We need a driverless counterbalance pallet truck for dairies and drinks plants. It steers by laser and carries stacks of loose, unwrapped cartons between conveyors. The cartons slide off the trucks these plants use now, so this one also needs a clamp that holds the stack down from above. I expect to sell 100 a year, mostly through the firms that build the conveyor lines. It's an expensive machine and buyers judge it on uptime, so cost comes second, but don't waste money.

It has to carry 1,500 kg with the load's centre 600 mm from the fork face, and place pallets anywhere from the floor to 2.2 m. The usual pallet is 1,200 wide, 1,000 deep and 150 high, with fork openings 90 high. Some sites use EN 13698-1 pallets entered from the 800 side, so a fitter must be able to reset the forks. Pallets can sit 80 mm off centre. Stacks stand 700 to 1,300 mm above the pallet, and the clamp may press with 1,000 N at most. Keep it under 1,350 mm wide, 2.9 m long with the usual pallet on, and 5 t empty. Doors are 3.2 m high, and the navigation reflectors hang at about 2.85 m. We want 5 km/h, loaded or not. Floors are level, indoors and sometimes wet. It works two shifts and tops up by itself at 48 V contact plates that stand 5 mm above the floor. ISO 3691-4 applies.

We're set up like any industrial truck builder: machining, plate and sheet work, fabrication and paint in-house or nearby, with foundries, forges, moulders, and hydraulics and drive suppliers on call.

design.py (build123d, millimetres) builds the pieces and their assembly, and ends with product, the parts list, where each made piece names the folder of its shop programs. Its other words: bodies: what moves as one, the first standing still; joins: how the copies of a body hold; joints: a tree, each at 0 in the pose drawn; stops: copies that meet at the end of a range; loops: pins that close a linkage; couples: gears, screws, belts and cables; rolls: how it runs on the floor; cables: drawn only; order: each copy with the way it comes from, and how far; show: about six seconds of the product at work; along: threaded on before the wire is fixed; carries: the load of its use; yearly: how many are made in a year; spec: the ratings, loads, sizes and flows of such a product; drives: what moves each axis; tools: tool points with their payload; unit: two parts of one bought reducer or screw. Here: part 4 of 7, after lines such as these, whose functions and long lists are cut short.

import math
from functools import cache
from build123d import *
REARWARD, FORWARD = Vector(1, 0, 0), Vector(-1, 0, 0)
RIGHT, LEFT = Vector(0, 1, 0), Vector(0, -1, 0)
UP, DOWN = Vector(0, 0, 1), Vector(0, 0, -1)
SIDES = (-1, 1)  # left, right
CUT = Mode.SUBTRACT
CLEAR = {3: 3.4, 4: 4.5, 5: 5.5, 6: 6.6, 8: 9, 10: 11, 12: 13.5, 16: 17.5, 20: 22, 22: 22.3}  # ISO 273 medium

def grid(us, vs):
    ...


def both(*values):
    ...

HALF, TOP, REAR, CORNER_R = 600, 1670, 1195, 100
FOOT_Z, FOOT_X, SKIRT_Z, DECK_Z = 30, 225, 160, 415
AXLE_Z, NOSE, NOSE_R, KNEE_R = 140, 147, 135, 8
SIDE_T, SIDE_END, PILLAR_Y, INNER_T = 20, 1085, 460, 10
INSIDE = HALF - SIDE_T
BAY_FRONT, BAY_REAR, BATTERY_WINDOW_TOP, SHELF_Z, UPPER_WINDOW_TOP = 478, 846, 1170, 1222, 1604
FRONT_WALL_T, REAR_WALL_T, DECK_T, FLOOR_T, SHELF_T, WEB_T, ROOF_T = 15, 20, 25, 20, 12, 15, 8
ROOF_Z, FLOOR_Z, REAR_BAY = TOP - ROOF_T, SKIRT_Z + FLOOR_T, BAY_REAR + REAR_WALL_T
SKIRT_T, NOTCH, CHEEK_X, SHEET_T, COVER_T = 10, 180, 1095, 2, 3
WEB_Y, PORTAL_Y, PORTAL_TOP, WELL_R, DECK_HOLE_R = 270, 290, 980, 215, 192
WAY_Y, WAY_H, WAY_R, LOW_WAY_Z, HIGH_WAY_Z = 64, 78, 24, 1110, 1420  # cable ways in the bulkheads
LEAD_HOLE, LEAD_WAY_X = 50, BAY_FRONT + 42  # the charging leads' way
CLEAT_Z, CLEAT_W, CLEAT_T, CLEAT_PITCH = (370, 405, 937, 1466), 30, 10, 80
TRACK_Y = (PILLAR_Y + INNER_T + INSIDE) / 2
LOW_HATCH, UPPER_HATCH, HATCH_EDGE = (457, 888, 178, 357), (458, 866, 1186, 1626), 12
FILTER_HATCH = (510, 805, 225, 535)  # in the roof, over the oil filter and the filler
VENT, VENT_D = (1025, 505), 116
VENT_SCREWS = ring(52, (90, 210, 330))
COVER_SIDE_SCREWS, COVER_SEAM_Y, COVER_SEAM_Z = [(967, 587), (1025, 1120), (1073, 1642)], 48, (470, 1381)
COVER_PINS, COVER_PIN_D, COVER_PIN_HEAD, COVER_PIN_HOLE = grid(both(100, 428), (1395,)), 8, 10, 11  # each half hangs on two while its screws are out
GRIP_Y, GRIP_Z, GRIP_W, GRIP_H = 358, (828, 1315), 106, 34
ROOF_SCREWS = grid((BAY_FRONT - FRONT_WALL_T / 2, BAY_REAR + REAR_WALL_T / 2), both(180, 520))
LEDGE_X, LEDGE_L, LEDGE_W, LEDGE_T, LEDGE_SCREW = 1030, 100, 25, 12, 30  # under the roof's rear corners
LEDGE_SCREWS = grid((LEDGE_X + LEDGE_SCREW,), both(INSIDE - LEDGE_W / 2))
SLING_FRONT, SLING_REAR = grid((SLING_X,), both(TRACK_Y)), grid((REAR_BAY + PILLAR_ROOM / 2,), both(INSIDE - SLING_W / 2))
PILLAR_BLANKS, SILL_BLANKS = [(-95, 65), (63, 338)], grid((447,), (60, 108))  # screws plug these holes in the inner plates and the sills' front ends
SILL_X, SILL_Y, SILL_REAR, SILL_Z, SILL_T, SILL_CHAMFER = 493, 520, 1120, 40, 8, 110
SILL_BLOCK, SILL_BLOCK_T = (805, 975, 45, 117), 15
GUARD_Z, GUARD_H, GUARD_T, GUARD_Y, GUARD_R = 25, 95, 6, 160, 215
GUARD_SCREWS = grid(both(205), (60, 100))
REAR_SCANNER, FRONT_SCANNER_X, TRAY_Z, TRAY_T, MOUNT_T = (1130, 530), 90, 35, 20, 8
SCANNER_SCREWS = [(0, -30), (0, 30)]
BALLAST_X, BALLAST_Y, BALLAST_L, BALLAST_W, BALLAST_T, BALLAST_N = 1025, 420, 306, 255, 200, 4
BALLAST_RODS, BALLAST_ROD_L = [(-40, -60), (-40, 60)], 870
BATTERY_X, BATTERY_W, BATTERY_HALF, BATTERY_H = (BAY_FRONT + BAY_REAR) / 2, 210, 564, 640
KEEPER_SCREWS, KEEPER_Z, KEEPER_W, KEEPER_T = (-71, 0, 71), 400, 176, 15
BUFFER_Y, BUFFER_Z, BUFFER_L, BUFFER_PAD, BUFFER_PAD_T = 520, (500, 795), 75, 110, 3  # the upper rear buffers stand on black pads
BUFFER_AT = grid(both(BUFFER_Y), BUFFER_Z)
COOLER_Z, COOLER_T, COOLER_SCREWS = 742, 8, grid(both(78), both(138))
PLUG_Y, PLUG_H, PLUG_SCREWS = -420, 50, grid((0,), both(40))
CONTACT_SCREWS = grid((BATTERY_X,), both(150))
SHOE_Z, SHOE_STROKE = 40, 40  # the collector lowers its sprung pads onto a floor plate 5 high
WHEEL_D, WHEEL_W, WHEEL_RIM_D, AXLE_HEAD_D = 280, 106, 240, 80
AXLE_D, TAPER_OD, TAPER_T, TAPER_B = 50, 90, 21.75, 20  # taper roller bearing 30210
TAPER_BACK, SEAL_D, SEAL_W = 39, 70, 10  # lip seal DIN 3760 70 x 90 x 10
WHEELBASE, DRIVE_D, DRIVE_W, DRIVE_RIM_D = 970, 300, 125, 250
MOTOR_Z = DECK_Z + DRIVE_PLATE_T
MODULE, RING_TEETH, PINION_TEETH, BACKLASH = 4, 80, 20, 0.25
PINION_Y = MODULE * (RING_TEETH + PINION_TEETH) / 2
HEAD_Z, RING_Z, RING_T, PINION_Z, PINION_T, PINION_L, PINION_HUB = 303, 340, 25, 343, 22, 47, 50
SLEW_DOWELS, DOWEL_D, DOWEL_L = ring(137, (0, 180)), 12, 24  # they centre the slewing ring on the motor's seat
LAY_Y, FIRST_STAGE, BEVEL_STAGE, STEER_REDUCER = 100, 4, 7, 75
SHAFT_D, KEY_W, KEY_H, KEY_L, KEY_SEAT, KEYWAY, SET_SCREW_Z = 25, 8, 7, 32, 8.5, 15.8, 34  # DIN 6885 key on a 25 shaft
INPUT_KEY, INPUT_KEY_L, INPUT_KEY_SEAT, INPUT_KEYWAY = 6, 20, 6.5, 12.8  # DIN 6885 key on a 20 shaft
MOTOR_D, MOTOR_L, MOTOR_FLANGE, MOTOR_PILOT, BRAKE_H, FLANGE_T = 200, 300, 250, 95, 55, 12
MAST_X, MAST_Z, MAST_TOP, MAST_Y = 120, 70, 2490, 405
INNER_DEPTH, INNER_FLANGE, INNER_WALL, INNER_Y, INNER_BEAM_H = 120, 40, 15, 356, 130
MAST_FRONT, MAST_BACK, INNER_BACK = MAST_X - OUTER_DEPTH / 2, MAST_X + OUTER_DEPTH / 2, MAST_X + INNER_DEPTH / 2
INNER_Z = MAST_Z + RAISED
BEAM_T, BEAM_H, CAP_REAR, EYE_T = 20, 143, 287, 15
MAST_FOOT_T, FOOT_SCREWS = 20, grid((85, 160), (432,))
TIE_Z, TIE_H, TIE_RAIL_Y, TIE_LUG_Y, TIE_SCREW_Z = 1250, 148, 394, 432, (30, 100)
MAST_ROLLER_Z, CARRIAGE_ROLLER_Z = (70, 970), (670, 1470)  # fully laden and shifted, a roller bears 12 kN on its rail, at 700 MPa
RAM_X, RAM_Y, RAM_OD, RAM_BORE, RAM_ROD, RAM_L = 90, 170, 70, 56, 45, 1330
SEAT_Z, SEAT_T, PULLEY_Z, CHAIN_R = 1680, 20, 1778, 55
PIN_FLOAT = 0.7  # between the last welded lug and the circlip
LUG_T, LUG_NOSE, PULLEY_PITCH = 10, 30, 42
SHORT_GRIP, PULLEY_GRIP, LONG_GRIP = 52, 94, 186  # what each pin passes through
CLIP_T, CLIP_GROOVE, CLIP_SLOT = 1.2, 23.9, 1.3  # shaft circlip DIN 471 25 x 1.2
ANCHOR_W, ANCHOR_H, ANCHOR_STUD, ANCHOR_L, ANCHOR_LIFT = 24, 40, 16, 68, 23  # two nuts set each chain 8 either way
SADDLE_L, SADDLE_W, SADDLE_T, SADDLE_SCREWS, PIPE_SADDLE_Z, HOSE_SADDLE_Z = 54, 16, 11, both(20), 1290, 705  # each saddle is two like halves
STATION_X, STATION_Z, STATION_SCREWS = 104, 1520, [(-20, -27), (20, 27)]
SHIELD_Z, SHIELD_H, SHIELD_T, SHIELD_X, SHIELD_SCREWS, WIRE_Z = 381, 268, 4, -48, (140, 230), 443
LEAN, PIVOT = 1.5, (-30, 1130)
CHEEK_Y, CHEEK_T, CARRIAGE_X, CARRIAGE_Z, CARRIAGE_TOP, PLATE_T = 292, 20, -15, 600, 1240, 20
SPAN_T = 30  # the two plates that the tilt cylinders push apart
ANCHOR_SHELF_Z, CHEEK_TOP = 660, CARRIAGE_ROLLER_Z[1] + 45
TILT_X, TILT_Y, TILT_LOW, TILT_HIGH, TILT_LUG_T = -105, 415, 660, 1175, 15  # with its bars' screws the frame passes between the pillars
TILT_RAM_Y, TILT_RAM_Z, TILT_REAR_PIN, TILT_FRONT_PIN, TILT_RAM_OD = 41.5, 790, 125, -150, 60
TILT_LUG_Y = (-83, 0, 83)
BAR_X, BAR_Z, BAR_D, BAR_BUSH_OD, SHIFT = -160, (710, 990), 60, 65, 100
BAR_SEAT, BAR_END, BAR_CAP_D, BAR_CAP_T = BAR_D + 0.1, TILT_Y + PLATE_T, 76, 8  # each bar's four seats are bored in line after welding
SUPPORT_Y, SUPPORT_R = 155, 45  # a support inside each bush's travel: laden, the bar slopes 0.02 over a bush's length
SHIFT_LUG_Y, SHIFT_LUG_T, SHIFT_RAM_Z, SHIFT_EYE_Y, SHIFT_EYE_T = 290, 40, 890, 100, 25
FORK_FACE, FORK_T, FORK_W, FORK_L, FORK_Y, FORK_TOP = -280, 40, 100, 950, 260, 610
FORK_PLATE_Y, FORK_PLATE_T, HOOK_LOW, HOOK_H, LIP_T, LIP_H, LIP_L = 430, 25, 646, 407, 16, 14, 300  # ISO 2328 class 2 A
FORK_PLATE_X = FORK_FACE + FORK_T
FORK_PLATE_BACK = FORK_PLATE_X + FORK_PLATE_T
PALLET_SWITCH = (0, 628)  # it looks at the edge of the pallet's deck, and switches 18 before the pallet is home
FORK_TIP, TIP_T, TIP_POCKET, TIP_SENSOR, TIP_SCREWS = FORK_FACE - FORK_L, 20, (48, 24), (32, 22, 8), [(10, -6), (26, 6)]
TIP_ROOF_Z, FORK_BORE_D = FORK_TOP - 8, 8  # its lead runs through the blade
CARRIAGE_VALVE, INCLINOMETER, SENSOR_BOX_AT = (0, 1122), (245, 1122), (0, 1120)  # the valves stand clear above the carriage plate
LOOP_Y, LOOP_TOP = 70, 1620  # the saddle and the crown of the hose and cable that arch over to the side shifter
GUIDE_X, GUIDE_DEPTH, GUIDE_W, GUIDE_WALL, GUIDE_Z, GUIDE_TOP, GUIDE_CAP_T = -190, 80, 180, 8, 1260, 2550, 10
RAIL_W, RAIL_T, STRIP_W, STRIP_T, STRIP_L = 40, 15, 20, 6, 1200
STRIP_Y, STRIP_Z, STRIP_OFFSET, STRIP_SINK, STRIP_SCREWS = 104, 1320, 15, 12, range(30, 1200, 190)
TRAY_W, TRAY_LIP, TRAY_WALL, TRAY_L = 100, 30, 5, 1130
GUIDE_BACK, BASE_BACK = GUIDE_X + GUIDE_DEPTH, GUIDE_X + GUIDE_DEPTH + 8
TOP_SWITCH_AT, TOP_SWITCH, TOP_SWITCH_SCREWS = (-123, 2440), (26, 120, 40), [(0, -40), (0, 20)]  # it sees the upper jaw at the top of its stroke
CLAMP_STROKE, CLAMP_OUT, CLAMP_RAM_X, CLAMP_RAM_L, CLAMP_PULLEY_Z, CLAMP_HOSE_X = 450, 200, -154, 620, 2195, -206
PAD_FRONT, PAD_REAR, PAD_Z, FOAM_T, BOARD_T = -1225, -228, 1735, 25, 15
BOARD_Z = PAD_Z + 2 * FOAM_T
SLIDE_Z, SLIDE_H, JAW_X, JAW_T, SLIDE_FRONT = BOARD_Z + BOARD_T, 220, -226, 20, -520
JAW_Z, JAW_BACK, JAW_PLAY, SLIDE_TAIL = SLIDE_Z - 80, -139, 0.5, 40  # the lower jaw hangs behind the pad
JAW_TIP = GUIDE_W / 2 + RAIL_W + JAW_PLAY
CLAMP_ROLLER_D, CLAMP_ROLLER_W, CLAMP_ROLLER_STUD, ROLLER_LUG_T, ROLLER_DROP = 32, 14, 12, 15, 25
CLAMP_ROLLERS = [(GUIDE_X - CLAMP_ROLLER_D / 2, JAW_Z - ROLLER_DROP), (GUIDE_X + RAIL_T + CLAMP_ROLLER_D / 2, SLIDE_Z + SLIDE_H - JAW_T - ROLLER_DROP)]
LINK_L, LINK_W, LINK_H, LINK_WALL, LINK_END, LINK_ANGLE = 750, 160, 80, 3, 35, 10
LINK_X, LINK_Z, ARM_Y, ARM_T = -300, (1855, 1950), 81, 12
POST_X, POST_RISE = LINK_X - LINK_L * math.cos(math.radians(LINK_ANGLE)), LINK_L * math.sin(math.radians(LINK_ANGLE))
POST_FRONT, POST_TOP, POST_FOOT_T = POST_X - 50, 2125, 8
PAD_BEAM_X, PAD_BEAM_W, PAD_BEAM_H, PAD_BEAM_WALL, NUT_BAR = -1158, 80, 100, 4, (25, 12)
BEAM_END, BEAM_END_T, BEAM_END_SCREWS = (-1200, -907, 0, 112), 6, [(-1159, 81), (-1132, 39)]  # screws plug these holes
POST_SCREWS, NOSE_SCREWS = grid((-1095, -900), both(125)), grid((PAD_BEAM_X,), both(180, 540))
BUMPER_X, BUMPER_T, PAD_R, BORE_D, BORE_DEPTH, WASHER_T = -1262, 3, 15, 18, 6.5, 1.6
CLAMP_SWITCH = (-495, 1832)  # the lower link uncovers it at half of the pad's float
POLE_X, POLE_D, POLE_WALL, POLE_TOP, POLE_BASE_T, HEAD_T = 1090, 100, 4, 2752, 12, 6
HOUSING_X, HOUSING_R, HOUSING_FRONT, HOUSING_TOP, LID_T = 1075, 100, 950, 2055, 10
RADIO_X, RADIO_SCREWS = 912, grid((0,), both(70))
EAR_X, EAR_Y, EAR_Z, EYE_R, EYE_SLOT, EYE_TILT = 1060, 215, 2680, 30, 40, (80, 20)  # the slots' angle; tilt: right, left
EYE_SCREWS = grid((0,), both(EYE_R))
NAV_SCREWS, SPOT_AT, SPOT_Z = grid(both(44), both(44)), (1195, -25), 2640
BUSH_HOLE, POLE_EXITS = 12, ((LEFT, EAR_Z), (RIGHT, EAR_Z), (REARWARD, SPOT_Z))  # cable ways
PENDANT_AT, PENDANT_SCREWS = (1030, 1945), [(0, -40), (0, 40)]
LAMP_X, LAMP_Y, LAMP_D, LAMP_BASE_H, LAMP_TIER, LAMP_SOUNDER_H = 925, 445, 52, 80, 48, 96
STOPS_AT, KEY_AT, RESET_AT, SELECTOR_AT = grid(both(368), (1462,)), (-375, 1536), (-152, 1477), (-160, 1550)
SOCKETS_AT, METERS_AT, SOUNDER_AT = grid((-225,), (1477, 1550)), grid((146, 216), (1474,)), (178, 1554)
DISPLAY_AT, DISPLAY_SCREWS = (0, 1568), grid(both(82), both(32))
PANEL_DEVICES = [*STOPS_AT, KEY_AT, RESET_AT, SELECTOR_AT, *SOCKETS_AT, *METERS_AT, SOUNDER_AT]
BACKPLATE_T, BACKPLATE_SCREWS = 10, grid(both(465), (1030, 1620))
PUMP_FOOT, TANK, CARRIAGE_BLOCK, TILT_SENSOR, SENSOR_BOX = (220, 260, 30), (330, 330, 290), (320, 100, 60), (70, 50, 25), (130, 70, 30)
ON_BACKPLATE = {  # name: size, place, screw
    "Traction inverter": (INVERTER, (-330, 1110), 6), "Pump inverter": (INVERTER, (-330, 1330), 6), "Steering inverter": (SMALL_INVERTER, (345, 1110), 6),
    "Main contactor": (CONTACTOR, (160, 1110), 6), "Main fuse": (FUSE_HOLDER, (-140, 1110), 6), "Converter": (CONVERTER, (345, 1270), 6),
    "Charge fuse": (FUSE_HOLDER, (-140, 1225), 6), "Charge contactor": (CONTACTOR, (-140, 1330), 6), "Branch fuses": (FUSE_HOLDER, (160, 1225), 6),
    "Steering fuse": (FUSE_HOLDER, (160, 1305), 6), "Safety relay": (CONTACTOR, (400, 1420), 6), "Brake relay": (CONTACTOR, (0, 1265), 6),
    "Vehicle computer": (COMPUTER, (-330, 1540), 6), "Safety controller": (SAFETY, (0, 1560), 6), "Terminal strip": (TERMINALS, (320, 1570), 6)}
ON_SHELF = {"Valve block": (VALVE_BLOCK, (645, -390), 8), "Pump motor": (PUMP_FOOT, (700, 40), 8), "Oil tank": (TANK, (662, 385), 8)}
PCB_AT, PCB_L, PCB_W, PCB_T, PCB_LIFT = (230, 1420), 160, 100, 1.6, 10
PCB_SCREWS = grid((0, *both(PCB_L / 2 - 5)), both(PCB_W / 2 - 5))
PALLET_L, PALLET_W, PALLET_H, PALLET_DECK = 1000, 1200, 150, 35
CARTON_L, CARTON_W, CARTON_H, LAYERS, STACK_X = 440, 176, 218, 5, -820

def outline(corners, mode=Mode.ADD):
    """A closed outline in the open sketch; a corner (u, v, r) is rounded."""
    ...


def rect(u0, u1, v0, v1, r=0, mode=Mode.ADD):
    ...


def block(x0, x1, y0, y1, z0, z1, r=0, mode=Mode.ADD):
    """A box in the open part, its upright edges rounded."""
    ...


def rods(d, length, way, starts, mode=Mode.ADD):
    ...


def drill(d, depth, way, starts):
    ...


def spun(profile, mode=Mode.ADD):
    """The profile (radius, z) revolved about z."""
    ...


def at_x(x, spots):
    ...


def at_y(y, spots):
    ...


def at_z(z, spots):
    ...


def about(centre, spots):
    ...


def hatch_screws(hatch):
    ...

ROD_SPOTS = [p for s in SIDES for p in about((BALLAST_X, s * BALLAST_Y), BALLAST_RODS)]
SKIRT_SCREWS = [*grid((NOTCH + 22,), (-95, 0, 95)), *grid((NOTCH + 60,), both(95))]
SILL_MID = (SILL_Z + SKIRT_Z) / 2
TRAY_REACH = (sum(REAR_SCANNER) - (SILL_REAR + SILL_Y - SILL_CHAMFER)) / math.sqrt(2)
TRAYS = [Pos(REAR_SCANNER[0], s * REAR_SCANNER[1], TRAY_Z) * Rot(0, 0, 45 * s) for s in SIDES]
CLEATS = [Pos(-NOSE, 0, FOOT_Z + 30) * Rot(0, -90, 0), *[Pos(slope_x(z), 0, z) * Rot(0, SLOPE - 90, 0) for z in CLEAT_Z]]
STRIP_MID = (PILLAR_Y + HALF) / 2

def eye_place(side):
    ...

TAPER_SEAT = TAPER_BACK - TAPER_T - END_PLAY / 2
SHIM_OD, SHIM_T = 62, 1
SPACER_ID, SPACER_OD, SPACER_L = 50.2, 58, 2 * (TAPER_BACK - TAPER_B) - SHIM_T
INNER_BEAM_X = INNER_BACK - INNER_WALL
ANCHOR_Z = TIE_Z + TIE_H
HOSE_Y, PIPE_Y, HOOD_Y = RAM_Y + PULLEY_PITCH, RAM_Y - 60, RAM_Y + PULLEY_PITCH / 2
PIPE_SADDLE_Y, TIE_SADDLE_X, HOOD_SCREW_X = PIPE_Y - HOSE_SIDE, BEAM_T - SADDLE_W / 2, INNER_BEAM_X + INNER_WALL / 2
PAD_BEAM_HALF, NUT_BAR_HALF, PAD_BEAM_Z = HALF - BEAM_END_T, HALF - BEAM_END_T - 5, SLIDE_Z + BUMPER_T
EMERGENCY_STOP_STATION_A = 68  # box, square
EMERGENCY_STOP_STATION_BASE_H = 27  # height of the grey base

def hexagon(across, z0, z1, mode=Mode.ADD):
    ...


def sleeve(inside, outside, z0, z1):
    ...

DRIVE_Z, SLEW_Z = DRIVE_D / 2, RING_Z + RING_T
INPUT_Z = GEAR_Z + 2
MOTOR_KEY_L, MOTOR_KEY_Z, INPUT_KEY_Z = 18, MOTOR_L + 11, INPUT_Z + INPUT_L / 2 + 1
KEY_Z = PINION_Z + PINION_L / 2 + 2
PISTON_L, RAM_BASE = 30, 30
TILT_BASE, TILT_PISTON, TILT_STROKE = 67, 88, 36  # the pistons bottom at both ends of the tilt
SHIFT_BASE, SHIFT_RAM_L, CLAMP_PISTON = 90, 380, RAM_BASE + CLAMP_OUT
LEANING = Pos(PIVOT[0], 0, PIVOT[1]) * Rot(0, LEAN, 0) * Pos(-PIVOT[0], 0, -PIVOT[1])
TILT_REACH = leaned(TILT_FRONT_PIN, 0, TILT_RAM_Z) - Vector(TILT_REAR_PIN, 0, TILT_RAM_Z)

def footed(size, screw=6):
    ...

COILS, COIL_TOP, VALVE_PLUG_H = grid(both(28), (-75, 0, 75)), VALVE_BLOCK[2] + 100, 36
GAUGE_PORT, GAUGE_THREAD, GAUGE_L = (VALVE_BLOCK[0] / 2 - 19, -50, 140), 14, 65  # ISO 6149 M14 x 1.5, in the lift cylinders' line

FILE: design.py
@cache
def make_valve_plug():
    with BuildPart() as plug:
        block(-14, 14, -20, 20, 0, VALVE_PLUG_H, 3)
        drill(CLEAR[3], VALVE_PLUG_H, UP, [(0, 0, 0)])
    return plug.part


PUMP_AXIS, PUMP_MOTOR_L, PUMP_FLANGE_T, PUMP_SCREWS = 100, 300, 14, grid(both(51), (0,))


@cache
def make_pump_motor():
    with BuildPart() as motor:
        footed(PUMP_FOOT, 8)
        rods(164, PUMP_MOTOR_L, RIGHT, [(0, -PUMP_MOTOR_L / 2, PUMP_AXIS)])
        block(-45, 45, 20, 110, PUMP_AXIS + 70, PUMP_AXIS + 110, 6)
        drill(10, 20, RIGHT, at_y(-PUMP_MOTOR_L / 2, about((0, PUMP_AXIS), PUMP_SCREWS)))
    return motor.part


@cache
def make_gear_pump():
    with BuildPart() as pump:
        rods(124, PUMP_FLANGE_T, LEFT, [(0, 0, 0)])
        block(-42, 42, -90, -PUMP_FLANGE_T, -50, 50, 10)
        drill(CLEAR[10], PUMP_FLANGE_T, LEFT, at_y(0, PUMP_SCREWS))
    return pump.part


@cache
def make_oil_tank():
    with BuildPart() as tank:
        footed(TANK, 8)
        rods(80, 60, UP, [(-70, -80, TANK[2])])
        rods(55, 35, UP, [(70, 90, TANK[2])])
    return tank.part


COOLER_HOLES = about((0, COOLER_Z - DECK_Z), COOLER_SCREWS)


@cache
def make_battery():
    with BuildPart() as battery:
        block(-BATTERY_W / 2, BATTERY_W / 2, -BATTERY_HALF, BATTERY_HALF, 0, BATTERY_H, 6)
        for s in SIDES:
            drill(26, 8, LEFT * s, [(0, s * BATTERY_HALF, BATTERY_H - 32)])
            drill(5, 12, LEFT * s, at_y(s * BATTERY_HALF, COOLER_HOLES))
        drill(6, 14, DOWN, at_z(BATTERY_H, about((0, PLUG_Y), PLUG_SCREWS)))
    return battery.part


@cache
def make_battery_cooler():
    with BuildPart() as cooler:
        block(-92, 92, -152, 152, 0, COOLER_T, 16)
        drill(CLEAR[5], COOLER_T, UP, at_z(0, COOLER_SCREWS))
        for d, spot in ((105, (0, 42)), (44, (-45, -108)), (44, (45, -108))):
            drill(d, 5, DOWN, at_z(COOLER_T, [spot]))
            rods(d / 2.5, 4, UP, at_z(3, [spot]))
    return cooler.part


@cache
def make_battery_plug():
    with BuildPart() as plug:
        block(-45, 45, -70, 70, 0, PLUG_H, 8)
        drill(CLEAR[6], PLUG_H, UP, at_z(0, PLUG_SCREWS))
    return plug.part


@cache
def make_battery_buffer():
    with BuildPart() as buffer:
        spun([(0, -14), (5, -14), (5, 0), (25, 0), (25, BUFFER_L - 4), (21, BUFFER_L), (0, BUFFER_L)])
    return buffer.part


SHOE_GUIDE, SHOE_NECK, SHOE_TOP, SHOE_STOP = (50, 112), (47, 104), 20, 105


@cache
def make_charging_contacts():
    with BuildPart() as case:
        block(-60, 60, -170, 170, 0, 10, 8)
        block(-60, 60, -125, 125, 10, SHOE_STOP + 5, 8)
        for (x, y), z0, z1 in ((SHOE_GUIDE, SHOE_TOP, SHOE_STOP), (SHOE_NECK, SHOE_STOP, SHOE_STOP + 5)):
            block(-x, x, -y, y, z0, z1, 4, CUT)
        drill(CLEAR[8], 10, UP, at_z(0, about((-BATTERY_X, 0), CONTACT_SCREWS)))
    return case.part


@cache
def make_charging_shoe():
    shoulder, face = SHOE_STOP - SHOE_STROKE, SKIRT_Z - SHOE_Z
    with BuildPart() as shoe:
        for (x, y), z0, z1 in ((SHOE_GUIDE, SHOE_TOP, shoulder), (SHOE_NECK, shoulder, face - 10)):
            block(0.1 - x, x - 0.1, 0.1 - y, y - 0.1, z0, z1, 4)
        for y in both(62):
            block(-45, 45, y - 40, y + 40, face - 10, face, 6)
    return shoe.part


# ---- Bought: sensors, lamps and controls
SCANNER_H, EYE_H, NAV_H, RADIO_H, SPOT_DROP = 35, 47, 72, 125, POLE_TOP - SPOT_Z


@cache
def make_floor_scanner():
    with BuildPart() as scanner:
        block(-52, 52, -51, 51, 0, SCANNER_H, 36)
        drill(5, 14, UP, at_z(0, SCANNER_SCREWS))
    return scanner.part


def hood():
    with BuildPart() as window:
        spun([(0, 0), (36, 0), (46, 46), (48, 46), (48, 58), (44, 62), (0, 62)])
    return window.part


@cache
def make_floor_scanner_hood():
    return hood()


@cache
def make_obstacle_scanner_hood():
    return hood()


@cache
def make_obstacle_scanner():
    with BuildPart() as scanner:
        block(-51, 51, 0, 102, -EYE_H, EYE_H, 16)
        drill(5, 14, RIGHT, at_y(0, EYE_SCREWS))
    return scanner.part


@cache
def make_navigation_scanner():
    with BuildPart() as scanner:
        block(-53, 53, -53, 53, 0, NAV_H - 24, 8)
        spun([(0, NAV_H - 24), (51, NAV_H - 24), (40, NAV_H), (0, NAV_H)])
        drill(5, 14, UP, at_z(0, NAV_SCREWS))
    return scanner.part


@cache
def make_navigation_window():
    with BuildPart() as window:
        spun([(0, 0), (30, 0), (30, 14), (35, 14), (35, 56), (31, 60), (0, 60)])
    return window.part


@cache
def make_spot_lamp():
    with BuildPart() as lamp:
        with BuildSketch(Plane.YZ):
            with Locations((0, -SPOT_DROP)):
                RectangleRounded(160, 96, 42)
        extrude(amount=28, both=True)
        block(-14, 14, -18, 18, 40 - SPOT_DROP, 0, 4)
        drill(8, 18, DOWN, [(0, 0, 0)])
    return lamp.part


@cache
def make_spot_lens():
    with BuildPart() as lens:
        spun([(0, 0), (27, 0), (25, 4), (16, 8), (0, 10)])
    return lens.part


@cache
def make_radio():
    with BuildPart() as radio:
        block(-33, 33, -100, 100, -RADIO_H, 0, 8)
        drill(5, 14, DOWN, at_z(0, RADIO_SCREWS))
    return radio.part


@cache
def make_pendant():
    with BuildPart() as pendant:
        with BuildSketch(Plane.XZ):
            outline([(-22, -68, 8), (22, -68, 8), (34, 66, 12), (-34, 66, 12)])
        extrude(amount=38)
        rods(14, 4, LEFT, at_y(-38, grid(both(13), (10, 40))))
        drill(4, 12, LEFT, at_y(0, PENDANT_SCREWS))
    return pendant.part


@cache
def make_lamp_base():
    with BuildPart() as base:
        spun([(0, -20), (11, -20), (11, 0), (LAMP_D / 2, 0), (LAMP_D / 2, LAMP_BASE_H), (0, LAMP_BASE_H)])
    return base.part


def lamp_tier(height):
    with BuildPart() as tier:
        spun([(0, 0), (LAMP_D / 2 - 1, 0), (LAMP_D / 2, 2), (LAMP_D / 2, height - 2), (LAMP_D / 2 - 1, height), (0, height)])
    return tier.part


@cache
def make_lamp_tier():
    return lamp_tier(LAMP_TIER)


@cache
def make_lamp_sounder():
    with BuildPart() as sounder:
        add(lamp_tier(LAMP_SOUNDER_H))
        for z in range(LAMP_SOUNDER_H - 36, LAMP_SOUNDER_H - 6, 12):
            spun([(LAMP_D / 2 - 3, z), (LAMP_D, z), (LAMP_D, z + 4), (LAMP_D / 2 - 3, z + 4)], CUT)
    return sounder.part


def panel_body(face):
    """A device for a 22.3 panel hole; face is the profile of what stands in front of the panel."""
    spun([(0, -44), (10, -44), (10, -14), (11, -14), (11, 0), *face])


@cache
def make_stop_legend():
    return sleeve(CLEAR[22], 72, 0, 1)


@cache
def make_key_switch():
    with BuildPart() as switch:
        panel_body([(14.5, 0), (14.5, 11), (9, 11), (9, 18), (0, 18)])
        block(-1.2, 1.2, -11, 11, 18, 42)
    return switch.part


@cache
def make_mode_selector():
    with BuildPart() as switch:
        panel_body([(14.5, 0), (14.5, 11), (0, 11)])
        block(-4, 4, -14, 14, 11, 27, 2)
    return switch.part


@cache
def make_reset_button():
    with BuildPart() as button:
        panel_body([(17, 0), (17, 11), (12, 11), (12, 14), (0, 15)])
    return button.part


@cache
def make_panel_socket():
    with BuildPart() as socket:
        panel_body([(19, 0), (19, 5), (14, 5), (14, 28), (9, 28), (9, 20), (0, 20)])
    return socket.part


@cache
def make_panel_meter():
    with BuildPart() as meter:
        panel_body([(28, 0), (28, 8), (26, 11), (23, 11), (23, 8), (0, 8)])
    return meter.part


@cache
def make_sounder():
    with BuildPart() as sounder:
        panel_body([(40, 0), (40, 10), (36, 16), (28, 16), (28, 11), (18, 11), (16, 18), (0, 20)])
    return sounder.part


@cache
def make_display():
    with BuildPart() as display:
        block(-95, 95, -44, 44, 0, 14, 5)
        block(-70, 70, -18, 18, 11, 14, mode=CUT)
        rods(16, 20, DOWN, [(0, 0, 0)])
        drill(4, 11, UP, at_z(0, DISPLAY_SCREWS))
    return display.part


@cache
def make_display_glass():
    with BuildPart() as glass:
        block(-70, 70, -18, 18, 11, 13)
    return glass.part


@cache
def make_cover_grip():
    with BuildPart() as grip:
        block(-GRIP_W / 2 - 7, GRIP_W / 2 + 7, -GRIP_H / 2 - 6, GRIP_H / 2 + 6, 0, 2.5, 4)
        block(-GRIP_W / 2, GRIP_W / 2, -GRIP_H / 2, GRIP_H / 2, -17, 0, 4)
        block(2 - GRIP_W / 2, GRIP_W / 2 - 2, 2 - GRIP_H / 2, GRIP_H / 2 - 2, -15, 2.5, 2, CUT)
        with BuildSketch(Plane.YZ):
            for s in SIDES:
                outline([(s * GRIP_H / 2, -COVER_T - 0.1), (s * (GRIP_H / 2 + 0.7), -COVER_T - 0.1), (s * GRIP_H / 2, -COVER_T - 4)][::s])  # barbs
        extrude(amount=15, both=True)
    return grip.part


@cache
def make_height_encoder():
    with BuildPart() as encoder:
        block(-20, 20, -50, 50, 0, 4, 4)
        block(-20, 20, -30, 30, 4, 50, 8)
        drill(CLEAR[5], 4, UP, [(0, y, 0) for y in both(42)])
    return encoder.part


@cache
def make_proximity_switch():
    with BuildPart() as switch:
        rods(18, 36, UP, [(0, 0, 0)])
    return switch.part


@cache
def make_top_switch():
    width, length, height = TOP_SWITCH
    with BuildPart() as switch:
        block(-width / 2, width / 2, -length / 2, length / 2, 0, height, 3)
        drill(CLEAR[5], height, UP, at_z(0, TOP_SWITCH_SCREWS))
    return switch.part


@cache
def make_switch_nut():
    with BuildPart() as nut:
        hexagon(24, 0, 4)
        drill(18, 4, UP, [(0, 0, 0)])
    return nut.part


# ---- The load
@cache
def make_pallet():
    under = PALLET_H - PALLET_DECK
    with BuildPart() as pallet:
        block(-PALLET_L, 0, -PALLET_W / 2, PALLET_W / 2, 0, PALLET_H, 30)
        for s in SIDES:
            block(-PALLET_L, 0, s * 95, s * 415, 25, under, mode=CUT)
            block(-PALLET_L / 2 + s * 75, -PALLET_L / 2 + s * 350, -PALLET_W, PALLET_W, 0, under, mode=CUT)
            block(-6, 0, s * 95, s * 415, under, under + 8, mode=CUT)
    return pallet.part


@cache
def make_carton_layer():
    half_y = (CARTON_L + 4 * CARTON_W) / 2
    rows = [(-CARTON_L + k * CARTON_W, half_y - CARTON_L, CARTON_W, CARTON_L) for k in range(5)] + [(x, -half_y + k * CARTON_W, CARTON_L, CARTON_W) for x in (-CARTON_L, 0) for k in range(4)]
    with BuildPart() as layer:
        with BuildSketch():
            for x, y, long, wide in rows:
                rect(x + 2, x + long - 2, y + 2, y + wide - 2)
        extrude(amount=CARTON_H - 4)
        block(12 - CARTON_L, CARTON_L - 12, 12 - half_y, half_y - 12, 0, CARTON_H)
    return layer.part


# ---- Where each copy stands
def seat(point, way, x_way=None):
    return Location(Plane(origin=Vector(point), z_dir=way, x_dir=x_way))


def seats(points, way, x_way=None):
    return [seat(p, way, x_way) for p in points]


def on_sides(y, spots):
    """On the left and the right face at y, heads outward."""
    return [seat((x, s * y, z), RIGHT * s) for s in SIDES for x, z in spots]


def pair(y, x=0, z=0):
    return [Pos(x, s * y, z) for s in SIDES]


def under(frame, places):
    return [frame * p for p in places]


HALF_TURN, FLIP = Rot(0, 0, 180), Rot(180, 0, 0)
STEER = Pos(WHEELBASE, 0, 0)
WHEELS = [seat((0, s * TRACK_Y, AXLE_Z), RIGHT * s, REARWARD) * Rot(0, 0, 0 if s < 0 else 180) for s in SIDES]
DRIVE_WHEEL = STEER * seat((0, 0, DRIVE_Z), RIGHT, REARWARD)
PINIONS = [STEER * Pos(0, y, 0) * Rot(0, 0, 180 / PINION_TEETH) for y in both(PINION_Y)]
FLANGES, FRONT_TRAY = [tray * Pos(-TRAY_REACH, 0, 0) for tray in TRAYS], Pos(FRONT_SCANNER_X, 0, FOOT_Z + MAST_FOOT_T)
SCANNERS = [*[tray * Pos(0, 0, TRAY_T) for tray in TRAYS], FRONT_TRAY * Pos(0, 0, MOUNT_T)]
EYES = [eye_place(s) * Rot(0, 0, 180 * (s < 0)) for s in SIDES]
STATION_ENTRY_Y = MAST_Y + EMERGENCY_STOP_STATION_BASE_H / 2
STATIONS = [seat((STATION_X, s * MAST_Y, STATION_Z), RIGHT * s, REARWARD) for s in SIDES]
TILT_RAMS = [seat((TILT_REAR_PIN, y, TILT_RAM_Z), TILT_REACH, TILT_REACH.cross(LEFT)) for y in both(TILT_RAM_Y)]
PULLEYS = [*on_sides(RAM_Y, [(RAM_X, PULLEY_Z)]), LEANING * seat((CLAMP_RAM_X, 0, CLAMP_PULLEY_Z), REARWARD)]
SHEAVES = on_sides(HOSE_Y, [(RAM_X, PULLEY_Z)])
FOLLOWERS = [at * FLIP for at in on_sides(JAW_TIP, CLAMP_ROLLERS)]
PULLEY_PINS = [seat((RAM_X, s * (RAM_Y - SHORT_GRIP / 2), PULLEY_Z), LEFT * s) for s in SIDES]
SHORT_PINS = [*on_sides(CHEEK_Y + (CHEEK_T + SHORT_GRIP) / 2, [PIVOT]), LEANING * seat((CLAMP_RAM_X - SHORT_GRIP / 2, 0, CLAMP_PULLEY_Z), FORWARD)]
LINK_PINS = [*grid((LINK_X,), LINK_Z), *[(POST_X, z + POST_RISE) for z in LINK_Z]]
LONG_PINS = [seat((TILT_REAR_PIN, -LONG_GRIP / 2, TILT_RAM_Z), LEFT), *under(LEANING, seats(at_y(-LONG_GRIP / 2, [(TILT_FRONT_PIN, TILT_RAM_Z), *LINK_PINS]), LEFT))]
SADDLES = {  # the hose or pipe lies outboard of the cable
    "Saddle": [seat((x, s * HOSE_Y, z), way, RIGHT * s) for x, z, way in ((MAST_BACK + TIE_SADDLE_X, ANCHOR_Z, UP), (CARRIAGE_X + SPAN_T, HOSE_SADDLE_Z, REARWARD)) for s in SIDES],
    "Pipe saddle": [seat((MAST_BACK + BEAM_T, s * PIPE_SADDLE_Y, PIPE_SADDLE_Z), REARWARD, RIGHT * s) for s in SIDES],
    "Loop saddle": [LEANING * seat((BASE_BACK, LOOP_Y, GUIDE_Z - PLATE_T / 2), REARWARD, RIGHT)]}
INNER_RAILS = [Pos(MAST_X, s * INNER_Y, INNER_Z) * Rot(0, 0, 180 * (s > 0)) for s in SIDES]
ANCHORS = [*pair(RAM_Y, RAM_X + CHAIN_R, ANCHOR_Z), *pair(RAM_Y, RAM_X - CHAIN_R, ANCHOR_SHELF_Z + PLATE_T), LEANING * Pos(CLAMP_RAM_X, -CHAIN_R, GUIDE_Z), LEANING * Pos(CLAMP_RAM_X, CHAIN_R, JAW_Z + JAW_T)]
STRIPS = [LEANING * at for y in both(STRIP_Y) for at in (seat((GUIDE_X, y, STRIP_Z), FORWARD, UP), seat((GUIDE_X + RAIL_T, y, STRIP_Z + STRIP_L - STRIP_OFFSET), REARWARD, DOWN))]
LAMPS = pair(LAMP_Y, LAMP_X, TOP)
SPOT = Pos(*SPOT_AT, POLE_TOP)
BACKPLATE_X, PANEL_X, TILT_BACK = REAR_BAY + BACKPLATE_T, REAR + SHEET_T, TILT_X + SPAN_T
UNITS = {**{name: seat((BACKPLATE_X, *at), REARWARD, RIGHT) for name, (_, at, _) in ON_BACKPLATE.items()}, **{name: Pos(*at, SHELF_Z) for name, (_, at, _) in ON_SHELF.items()}}
PCB = seat((BACKPLATE_X + PCB_LIFT, *PCB_AT), REARWARD, RIGHT)


def on_panel(*spots, out=0):
    return seats(at_x(PANEL_X + out, spots), REARWARD, RIGHT)


def on_trays(rear, front):
    return [*[at * seat(p, REARWARD) for at in FLANGES for p in at_x(MOUNT_T, rear)], *under(FRONT_TRAY, seats(at_z(MOUNT_T, front), UP))]


def clips(pins, grip):
    return [at * Pos(0, 0, -grip - PIN_FLOAT - 0.05 - CLIP_T) for at in pins]


PLACES = {
    # chassis
    "Side plate": pair(HALF - SIDE_T / 2), "Inner plate": pair(PILLAR_Y + INNER_T / 2), "Pillar cleat": [at * cleat for at in pair(TRACK_Y) for cleat in CLEATS],
    "Axle boss": pair(HALF - SIDE_T / 2, 0, AXLE_Z), "Cap boss": pair(PILLAR_Y + INNER_T / 2, 0, AXLE_Z),
    "Front bulkhead": [Pos(BAY_FRONT - FRONT_WALL_T / 2, 0, 0)], "Rear bulkhead": [Pos(BAY_REAR + REAR_WALL_T / 2, 0, 0)],
    "Floor plate": [Pos(0, 0, SKIRT_Z)], "Deck": [Pos(0, 0, DECK_Z)], "Deck web": pair(WEB_Y + WEB_T / 2), "Notch cheek": pair(NOTCH + SKIRT_T / 2), "Notch lintel": [Pos(REAR, 0, 0)],
    "Skirt": [Pos(0, 0, (SKIRT_Z + DECK_Z) / 2) * turn for turn in (FLIP, Pos())], "Shelf": [Pos(0, 0, SHELF_Z)], "Roof ledge": pair(INSIDE - LEDGE_W / 2, LEDGE_X, ROOF_Z), "Mast sill": [Pos(0, 0, FOOT_Z)],
    "Sling block": [Pos(*p, ROOF_Z) * Rot(0, 0, turn) for spots, turn in ((SLING_FRONT, 0), (SLING_REAR, 90)) for p in spots], "Sling plug": [Pos(*p, TOP) for p in (*SLING_FRONT, *SLING_REAR)],
    "Window tab": [Pos(BATTERY_X, -INSIDE, 0)], "Buffer pad": seats(at_x(BAY_REAR, grid(both(BUFFER_Y), BUFFER_Z[1:])), FORWARD, RIGHT),
    "Mast lug": [Pos(MAST_BACK + 1.5 * BEAM_T, s * TIE_LUG_Y, TIE_Z) * Rot(0, 0, 180 * (s < 0)) for s in SIDES],
    "Left sill": [Pos(0, 0, SILL_MID)], "Right sill": [Pos(0, 0, SILL_MID)], "Sill block": pair(SILL_Y + SILL_BLOCK_T / 2), "Wheel guard": [Pos(0, 0, GUARD_Z)],
    "Scanner tray": TRAYS, "Tray flange": FLANGES, "Front scanner tray": [FRONT_TRAY],
    "Ballast slab": [Pos(BALLAST_X, s * BALLAST_Y, FLOOR_Z + k * BALLAST_T) for k in range(BALLAST_N) for s in SIDES],
    "Battery": [Pos(BATTERY_X, 0, DECK_Z)], "Battery cooler": [seat((BATTERY_X, s * BATTERY_HALF, COOLER_Z), RIGHT * s, FORWARD * s) for s in SIDES],
    "Battery plug": [Pos(BATTERY_X, PLUG_Y, DECK_Z + BATTERY_H)], "Battery keeper": pair(INSIDE - KEEPER_T / 2, BATTERY_X),
    "Battery buffer": [*seats(at_x(BAY_FRONT, BUFFER_AT), REARWARD), *[seat((BAY_REAR - BUFFER_PAD_T * (z == BUFFER_Z[1]), y, z), FORWARD) for y, z in BUFFER_AT]],
    **dict.fromkeys(("Charging contacts", "Charging shoe"), [Pos(BATTERY_X, 0, SKIRT_Z) * FLIP]), "Lead grommet": [Pos(BATTERY_X, 0, FLOOR_Z), Pos(LEAD_WAY_X, 0, DECK_Z)],
    "Way liner": seats([(BAY_FRONT - FRONT_WALL_T, 0, HIGH_WAY_Z), (BAY_REAR, 0, LOW_WAY_Z), (BAY_REAR, 0, HIGH_WAY_Z)], FORWARD, RIGHT),
    # covers and controls
    "Left pillar strip": [Pos(0, -STRIP_MID, 0)], "Right pillar strip": [Pos(0, STRIP_MID, 0)], "Left rear cover": [Pos()], "Right rear cover": [Pos()],
    "Cover grip": on_panel(*grid(both(GRIP_Y), GRIP_Z), out=COVER_T - SHEET_T), "Low hatch": pair(HALF + SHEET_T / 2), "Upper hatch": pair(HALF + SHEET_T / 2)[1:], "Vent grille": pair(HALF + SHEET_T / 2, *VENT),
    "Cover pin": seats(at_x(REAR, COVER_PINS), FORWARD), "Filter hatch": [Pos(0, 0, TOP + SHEET_T / 2) * Rot(-90, 0, 0)], "Roof": [Pos(0, 0, ROOF_Z)], "Panel frame": [Pos(REAR, 0, 0)], "Control panel": [Pos(REAR, 0, 0)],
    "Stop legend": on_panel(*STOPS_AT), **dict.fromkeys(("Stop button body", "Stop button head", "Stop button contacts"), on_panel(*STOPS_AT, out=1)), "Stop button nut": on_panel(*STOPS_AT),
    "Key switch": on_panel(KEY_AT), "Reset button": on_panel(RESET_AT), "Mode selector": on_panel(SELECTOR_AT),
    "Panel socket": on_panel(*SOCKETS_AT), "Panel meter": on_panel(*METERS_AT), "Sounder": on_panel(SOUNDER_AT), "Display": on_panel(DISPLAY_AT), "Display glass": on_panel(DISPLAY_AT),
    "Panel nut": seats(at_x(REAR, PANEL_DEVICES[len(STOPS_AT):]), FORWARD), "Lamp nut": [at * Pos(0, 0, -ROOF_T) * FLIP for at in LAMPS], "Lamp base": LAMPS,
    **{name: [at * Pos(0, 0, LAMP_BASE_H + k * LAMP_TIER) for at in LAMPS] for k, name in enumerate(("Green lamp", "Amber lamp", "Red lamp", "Lamp sounder"))},
    **dict.fromkeys(("Stop station base", "Stop station lid", "Stop station collar", "Stop station head"), STATIONS),
    "Station bush": seats(at_z(STATION_Z - EMERGENCY_STOP_STATION_A / 2, grid((STATION_X,), both(STATION_ENTRY_Y))), DOWN),
    "Floor scanner": SCANNERS, "Floor scanner hood": [at * Pos(0, 0, SCANNER_H) for at in SCANNERS],
    # pole
    "Pole base": [Pos(0, 0, TOP)], "Pole": [Pos(POLE_X, 0, TOP + POLE_BASE_T)], "Housing lid": [Pos(0, 0, HOUSING_TOP - LID_T)], "Head plate": [Pos()], "Pole housing": [Pos()],
    "Radio": [Pos(RADIO_X, 0, HOUSING_TOP - LID_T)], "Pendant": [Pos(PENDANT_AT[0], -HOUSING_R - SHEET_T, PENDANT_AT[1])],
    "Navigation scanner": [Pos(POLE_X, 0, POLE_TOP + HEAD_T)], "Navigation window": [Pos(POLE_X, 0, POLE_TOP + HEAD_T + NAV_H)],
    "Obstacle scanner": EYES, "Obstacle scanner hood": [at * Pos(0, 51, EYE_H) for at in EYES],
    "Cable bush": [*[seat(Vector(POLE_X, 0, z) + way * (POLE_D / 2 + 1), way) for way, z in POLE_EXITS], *on_sides(EAR_Y, [(EAR_X, EAR_Z)])],
    "Spot lamp": [SPOT], "Spot lens": under(SPOT, seats(at_x(28, grid(both(30), (-SPOT_DROP,))), REARWARD)),
    # electrics and hydraulics
    "Backplate": [Pos(REAR_BAY, 0, 0)], **{name: [at] for name, at in UNITS.items()}, "Valve board": [PCB], "Standoff": [PCB * Pos(*p, -PCB_LIFT) for p in PCB_SCREWS],
    "Valve plug": [UNITS["Valve block"] * Pos(*p, COIL_TOP) for p in COILS], "Gear pump": [UNITS["Pump motor"] * Pos(0, -PUMP_MOTOR_L / 2, PUMP_AXIS)],
    "Pressure sensor": [UNITS["Valve block"] * seat(GAUGE_PORT, REARWARD)],
    # load wheels
    "Load wheel centre": WHEELS, "Load tyre": WHEELS, "Load axle": WHEELS, "Axle cap": WHEELS,
    "Bearing spacer": [at * Pos(0, 0, -SHIM_T / 2) for at in WHEELS], "Bearing shim": [at * Pos(0, 0, (SPACER_L - SHIM_T) / 2) for at in WHEELS],
    **{name: [at * turn * Pos(0, 0, z) for at in WHEELS for turn in (Pos(), FLIP)] for name, z in (("Taper cup", TAPER_SEAT), ("Taper cone", TAPER_BACK - TAPER_T), ("Wheel seal", WHEEL_W / 2 - SEAL_W))},

    # drive unit
    "Drive plate": [STEER * Pos(0, 0, DECK_Z)], "Ring gear": [STEER * Pos(0, 0, RING_Z)], "Slewing inner ring": [STEER * Pos(0, 0, SLEW_Z)], "Slewing outer ring": [STEER * Pos(0, 0, SLEW_Z)],
    "Pinion guard": [STEER * turn for turn in (HALF_TURN, Pos())], "Gear guard": [STEER * Pos(0, 0, DECK_Z) * turn for turn in (Pos(), HALF_TURN)], "Dowel": [STEER * Pos(*p, DECK_Z - DOWEL_L / 2) for p in SLEW_DOWELS],
    "Motor key": [STEER * seat((KEY_SEAT, 0, MOTOR_Z + MOTOR_KEY_Z), REARWARD, UP)], "Pinion key": [STEER * seat((INPUT_KEY_SEAT, 0, INPUT_KEY_Z), REARWARD, UP)], "Pinion nut": [STEER * Pos(0, 0, INPUT_Z) * FLIP],
    "Gearbox housing": [STEER], "Gearbox input": [STEER], "Gearbox layshaft": [STEER * Pos(0, LAY_Y, 0)], "Gearbox output": [DRIVE_WHEEL], "Drive wheel rim": [DRIVE_WHEEL], "Drive tyre": [DRIVE_WHEEL],
    "Traction stator": [STEER * Pos(0, 0, MOTOR_Z)], "Traction rotor": [STEER * Pos(0, 0, MOTOR_Z)], **dict.fromkeys(("Brake body", "Brake release", "Brake disc"), [STEER * Pos(0, 0, MOTOR_Z + MOTOR_L)]),
    "Motor encoder": [STEER * Pos(0, 0, MOTOR_Z + MOTOR_L + BRAKE_H)], "Steering motor": [STEER * Pos(0, -PINION_Y, MOTOR_Z)], "Steering encoder": [STEER * Pos(0, PINION_Y, MOTOR_Z)],
    "Steering motor shaft": [PINIONS[0] * Pos(0, 0, MOTOR_Z)], "Steering encoder shaft": [PINIONS[1] * Pos(0, 0, MOTOR_Z)],
    "Key": [at * seat((KEY_SEAT, 0, KEY_Z), REARWARD, UP) for at in PINIONS], "Steering pinion": [at * Pos(0, 0, PINION_Z) for at in PINIONS],
    # mast
    "Left outer rail": [Pos(MAST_X, -MAST_Y, MAST_Z)], "Right outer rail": [Pos(MAST_X, MAST_Y, MAST_Z) * HALF_TURN], "Mast foot": [Pos(0, 0, MAST_Z - MAST_FOOT_T / 2) * turn for turn in (FLIP, Pos())],
    "Outer beam": [Pos(MAST_BACK, 0, z) for z in (MAST_Z, MAST_TOP - BEAM_H)], "Mast cap": [Pos(0, 0, MAST_TOP)],
    "Lifting eye": [Pos(MAST_FRONT + EYE_T / 2, s * MAST_Y, MAST_TOP) * Rot(0, 0, 180 * (s < 0)) for s in SIDES], "Mast tie": [Pos(MAST_BACK, 0, 0)], "Anchor bracket": pair(RAM_Y, 0, ANCHOR_Z),
    "Inner rail": INNER_RAILS, "Carriage stop": [at * Pos(0, 0, MAST_TOP - INNER_Z) for at in INNER_RAILS], "Inner foot beam": [Pos(INNER_BEAM_X, 0, INNER_Z + 5)],
    "Inner beam": [Pos(INNER_BEAM_X, 0, SEAT_Z)], "Inner top beam": [Pos(INNER_BEAM_X, 0, MAST_TOP - INNER_BEAM_H - 5)], "Ram seat": pair(RAM_Y, 0, SEAT_Z), "Pulley hood": pair(HOOD_Y, RAM_X, PULLEY_Z),
    "Pulley lug": [Pos(RAM_X, y, PULLEY_Z) for y in both(*[RAM_Y + (k - 0.5) * PULLEY_PITCH for k in range(3)])],
    "Mast roller": on_sides(INNER_Y, grid((MAST_X,), [INNER_Z + z for z in MAST_ROLLER_Z])), "Carriage roller": on_sides(CHEEK_Y + CHEEK_T, grid((MAST_X,), CARRIAGE_ROLLER_Z)),
    "Lift barrel": [Pos(RAM_X, s * RAM_Y, MAST_Z) * Rot(0, 0, 180 * (s > 0)) for s in SIDES], "Lift rod": pair(RAM_Y, RAM_X, INNER_Z + RAM_BASE),
    "Pulley": PULLEYS, "Pulley bush": PULLEYS, "Hose sheave": SHEAVES, "Pulley pin": PULLEY_PINS, "Short pin": SHORT_PINS, "Long pin": LONG_PINS,
    "Circlip": [*clips(PULLEY_PINS, PULLEY_GRIP), *clips(SHORT_PINS, SHORT_GRIP), *clips(LONG_PINS, LONG_GRIP)], "Chain anchor": [at * Pos(0, 0, ANCHOR_LIFT) for at in ANCHORS],
    **{name: [at * half for at in places for half in (Pos(), Pos(0, 0, 2 * SADDLE_T) * FLIP)] for name, places in SADDLES.items()},
    "Encoder shield": [Pos(0, 0, SHIELD_Z)], "Height encoder": [seat((MAST_FRONT, 20 - MAST_Y, WIRE_Z), FORWARD, RIGHT)],
    # carriage
    "Carriage cheek": pair(CHEEK_Y + CHEEK_T / 2), "Carriage plate": [Pos(CARRIAGE_X, 0, 0)], "Anchor shelf": pair(RAM_Y, 0, ANCHOR_SHELF_Z), "Wire arm": [Pos(MAST_FRONT - 25, -CHEEK_Y - CHEEK_T, CARRIAGE_TOP - 30)],
    "Ram rear lug": [Pos(TILT_REAR_PIN, y, TILT_RAM_Z) * HALF_TURN for y in TILT_LUG_Y], "Tilt boss": on_sides(CHEEK_Y + CHEEK_T / 2, [PIVOT]), "Tilt bush": on_sides(CHEEK_Y + CHEEK_T / 2, [PIVOT]),
    "Tilt barrel": TILT_RAMS, "Tilt rod": [at * Pos(0, 0, TILT_PISTON) for at in TILT_RAMS], "Guide strip": STRIPS,
}
# All that hangs on the tilt pins, as it stands before it leans back.
UPRIGHT = {
    "Tilt plate": [Pos(TILT_X, 0, 0)], "Tilt cheek": pair(TILT_Y + PLATE_T / 2), "Ram front lug": [Pos(TILT_FRONT_PIN, y, TILT_RAM_Z) for y in TILT_LUG_Y],
    "Tilt lug": [Pos(PIVOT[0], y, PIVOT[1]) * HALF_TURN for y in both(*[CHEEK_Y + CHEEK_T / 2 + d for d in both((SHORT_GRIP - TILT_LUG_T) / 2)])],
    "Carriage valves": [seat((TILT_BACK, *CARRIAGE_VALVE), REARWARD, RIGHT)], "Tilt sensor": [seat((TILT_BACK, *INCLINOMETER), REARWARD, UP)],
    "Bar support": [at for z in BAR_Z for at in pair(SUPPORT_Y, BAR_X, z)],
    "Shift bar": seats(at_y(0, grid((BAR_X,), BAR_Z)), RIGHT), "Shift bush": on_sides(SHIFT_LUG_Y, grid((BAR_X,), BAR_Z)), "Shift lug": pair(SHIFT_LUG_Y), "Bar cap": on_sides(BAR_END, grid((BAR_X,), BAR_Z)),
    "Shift barrel": [seat((BAR_X, -TILT_Y, SHIFT_RAM_Z), RIGHT, REARWARD)], "Shift rod": [seat((BAR_X, SHIFT_BASE + SHIFT - TILT_Y, SHIFT_RAM_Z), RIGHT, REARWARD)],
    "Shift eye": [Pos(BAR_X, SHIFT_EYE_Y, SHIFT_RAM_Z) * HALF_TURN], "Fork plate": [Pos(FORK_PLATE_X, 0, 0)], "Fork": pair(FORK_Y),
    "Fork tip sensor": pair(FORK_Y, FORK_TIP, TIP_ROOF_Z), "Sensor box": [seat((FORK_PLATE_BACK, *SENSOR_BOX_AT), REARWARD, RIGHT)],
    "Hook lip": [Pos(FORK_PLATE_X + LIP_T / 2, y, z) for y in both(FORK_PLATE_Y - LIP_L / 2) for z in (HOOK_LOW + LIP_H / 2, HOOK_LOW + HOOK_H - LIP_H / 2)],
    "Load sensor": [seat((FORK_PLATE_X - 8, *PALLET_SWITCH), REARWARD)], "Proximity switch": [seat((CLAMP_SWITCH[0], -ARM_Y - 1, CLAMP_SWITCH[1]), LEFT)],
    "Switch nut": [seat((FORK_PLATE_X, *PALLET_SWITCH), FORWARD), seat((CLAMP_SWITCH[0], -ARM_Y - ARM_T, CLAMP_SWITCH[1]), LEFT)],
    "Guide base": [Pos(0, 0, GUIDE_Z)], "Guide rib": pair(95, FORK_PLATE_BACK, GUIDE_Z - PLATE_T), "Guide column": [Pos(GUIDE_X + GUIDE_DEPTH, 0, GUIDE_Z) * Rot(0, 0, 90)],
    "Guide rail": [Pos(GUIDE_X + RAIL_T / 2, s * STRIP_Y, GUIDE_Z) * Rot(0, 0, 180 * (s < 0)) for s in SIDES], "Guide cap": [Pos(0, 0, GUIDE_TOP)],
    "Chain tray": [Pos(GUIDE_X + GUIDE_DEPTH, -GUIDE_W / 2 - TRAY_W, GUIDE_Z) * Rot(0, 0, 90)], "Top switch": seats(at_y(GUIDE_W / 2, [TOP_SWITCH_AT]), RIGHT, FORWARD),
    "Clamp barrel": [Pos(CLAMP_RAM_X, 0, GUIDE_Z)], "Clamp rod": [Pos(CLAMP_RAM_X, 0, GUIDE_Z + CLAMP_PISTON)],
    "Lower jaw": [Pos(0, 0, JAW_Z)], "Upper jaw": [Pos(0, 0, SLIDE_Z + SLIDE_H - JAW_T)], "Slide cheek": pair(ARM_Y + ARM_T / 2), "Link stop": [Pos(0, 0, SLIDE_Z)],
    "Roller lug": [Pos(x, y, z) for y in both(JAW_TIP + ROLLER_LUG_T / 2) for x, z in CLAMP_ROLLERS], "Clamp roller stud": FOLLOWERS, "Clamp roller": FOLLOWERS, "Roller nut": on_sides(JAW_TIP + ROLLER_LUG_T, CLAMP_ROLLERS),
    "Clamp link": [Pos(LINK_X, 0, z) * Rot(0, LINK_ANGLE, 0) for z in LINK_Z], "Post cheek": pair(ARM_Y + ARM_T / 2), "Post face": [Pos(POST_FRONT, 0, 0)], "Post foot": [Pos(0, 0, SLIDE_Z)],
    "Link plug": [Pos(LINK_X, 0, z) * Rot(0, LINK_ANGLE, 0) * seat((x, 0, 0), way, RIGHT) for z in LINK_Z for x, way in ((LINK_END, REARWARD), (-LINK_L - LINK_END, FORWARD))],
    "Pad board": [Pos(0, 0, BOARD_Z)], "Pad foam": [Pos(0, 0, BOARD_Z - k * FOAM_T) for k in (1, 2)], "Pad nose": [Pos(0, 0, SLIDE_Z)],
    "Pad washer": seats(at_z(BOARD_Z + BORE_DEPTH, [*POST_SCREWS, *NOSE_SCREWS]), DOWN), "Beam end": pair(HALF - BEAM_END_T / 2, 0, PAD_BEAM_Z),
    "Pad beam": [Pos(PAD_BEAM_X, 0, PAD_BEAM_Z + PAD_BEAM_H / 2)], "Nut bar": [Pos(PAD_BEAM_X, 0, PAD_BEAM_Z + PAD_BEAM_WALL + NUT_BAR[1] / 2)],
    "Pallet": [Pos(FORK_FACE, 0, FORK_TOP + PALLET_DECK - PALLET_H)], "Carton layer": [Pos(STACK_X, 0, FORK_TOP + PALLET_DECK + k * CARTON_H) * Rot(0, 0, 180 * k) for k in range(LAYERS)],
}
PLACES |= {name: under(LEANING, places) for name, places in UPRIGHT.items()}

CAP, BUTTON, HEX = "ISO4762", "ISO7380", "ISO4017"
SCREWS = {  # name: standard, thread, length, places; those on wheels, drive unit, mast and carriage are set with threadlocker
    "Guard screw": (CAP, 8, 16, seats(at_x(SILL_REAR + GUARD_T, GUARD_SCREWS), REARWARD)),
    "Ballast rod": ("ROD", 20, BALLAST_ROD_L, seats(at_z(SKIRT_Z - 25 + BALLAST_ROD_L, ROD_SPOTS), UP)),
    "Keeper screw": (BUTTON, 8, 35, on_sides(HALF, about((BATTERY_X, KEEPER_Z), grid(KEEPER_SCREWS, (0,))))),
    "Cooler screw": (BUTTON, 5, 16, on_sides(BATTERY_HALF + COOLER_T, about((BATTERY_X, COOLER_Z), COOLER_SCREWS))),
    "Plug screw": (CAP, 6, 60, [PLACES["Battery plug"][0] * Pos(*p, PLUG_H) for p in PLUG_SCREWS]),
    "Valve plug screw": (CAP, 3, 40, [at * Pos(0, 0, VALVE_PLUG_H) for at in PLACES["Valve plug"]]),
    "Pump screw": (CAP, 10, 30, under(PLACES["Gear pump"][0], seats(at_y(-PUMP_FLANGE_T, PUMP_SCREWS), LEFT))),
    "Contact screw": (CAP, 8, 25, seats(at_z(SKIRT_Z - 10, CONTACT_SCREWS), DOWN)),
    "Strip screw": (BUTTON, 6, 12, [at * Pos(0, y, SHEET_T) for at in PLACES["Pillar cleat"] for y in both(CLEAT_PITCH / 2)]),
    "Cover screw": (BUTTON, 6, 12, [*on_sides(HALF + COVER_T, COVER_SIDE_SCREWS), *on_panel(*grid(both(COVER_SEAM_Y), COVER_SEAM_Z), out=COVER_T - SHEET_T)]),
    "Hatch screw": (BUTTON, 6, 12, [*on_sides(HALF + SHEET_T, hatch_screws(LOW_HATCH)), *seats(at_y(HALF + SHEET_T, hatch_screws(UPPER_HATCH)), RIGHT), *seats(at_z(TOP + SHEET_T, hatch_screws(FILTER_HATCH)), UP)]),
    "Skirt screw": (BUTTON, 6, 10, [at * seat(p, REARWARD) for at in PLACES["Skirt"] for p in at_x(REAR, SKIRT_SCREWS)]),
    "Blanking screw": (BUTTON, 8, 10, [*[at * FLIP for at in on_sides(PILLAR_Y, PILLAR_BLANKS)], *[seat((SILL_X, s * y, z), FORWARD) for s in SIDES for y, z in SILL_BLANKS]]),
    "Vent screw": (BUTTON, 4, 10, on_sides(HALF + SHEET_T, about(VENT, VENT_SCREWS))),
    "Roof screw": (BUTTON, 6, 16, seats(at_z(TOP, [*ROOF_SCREWS, *LEDGE_SCREWS]), UP)),
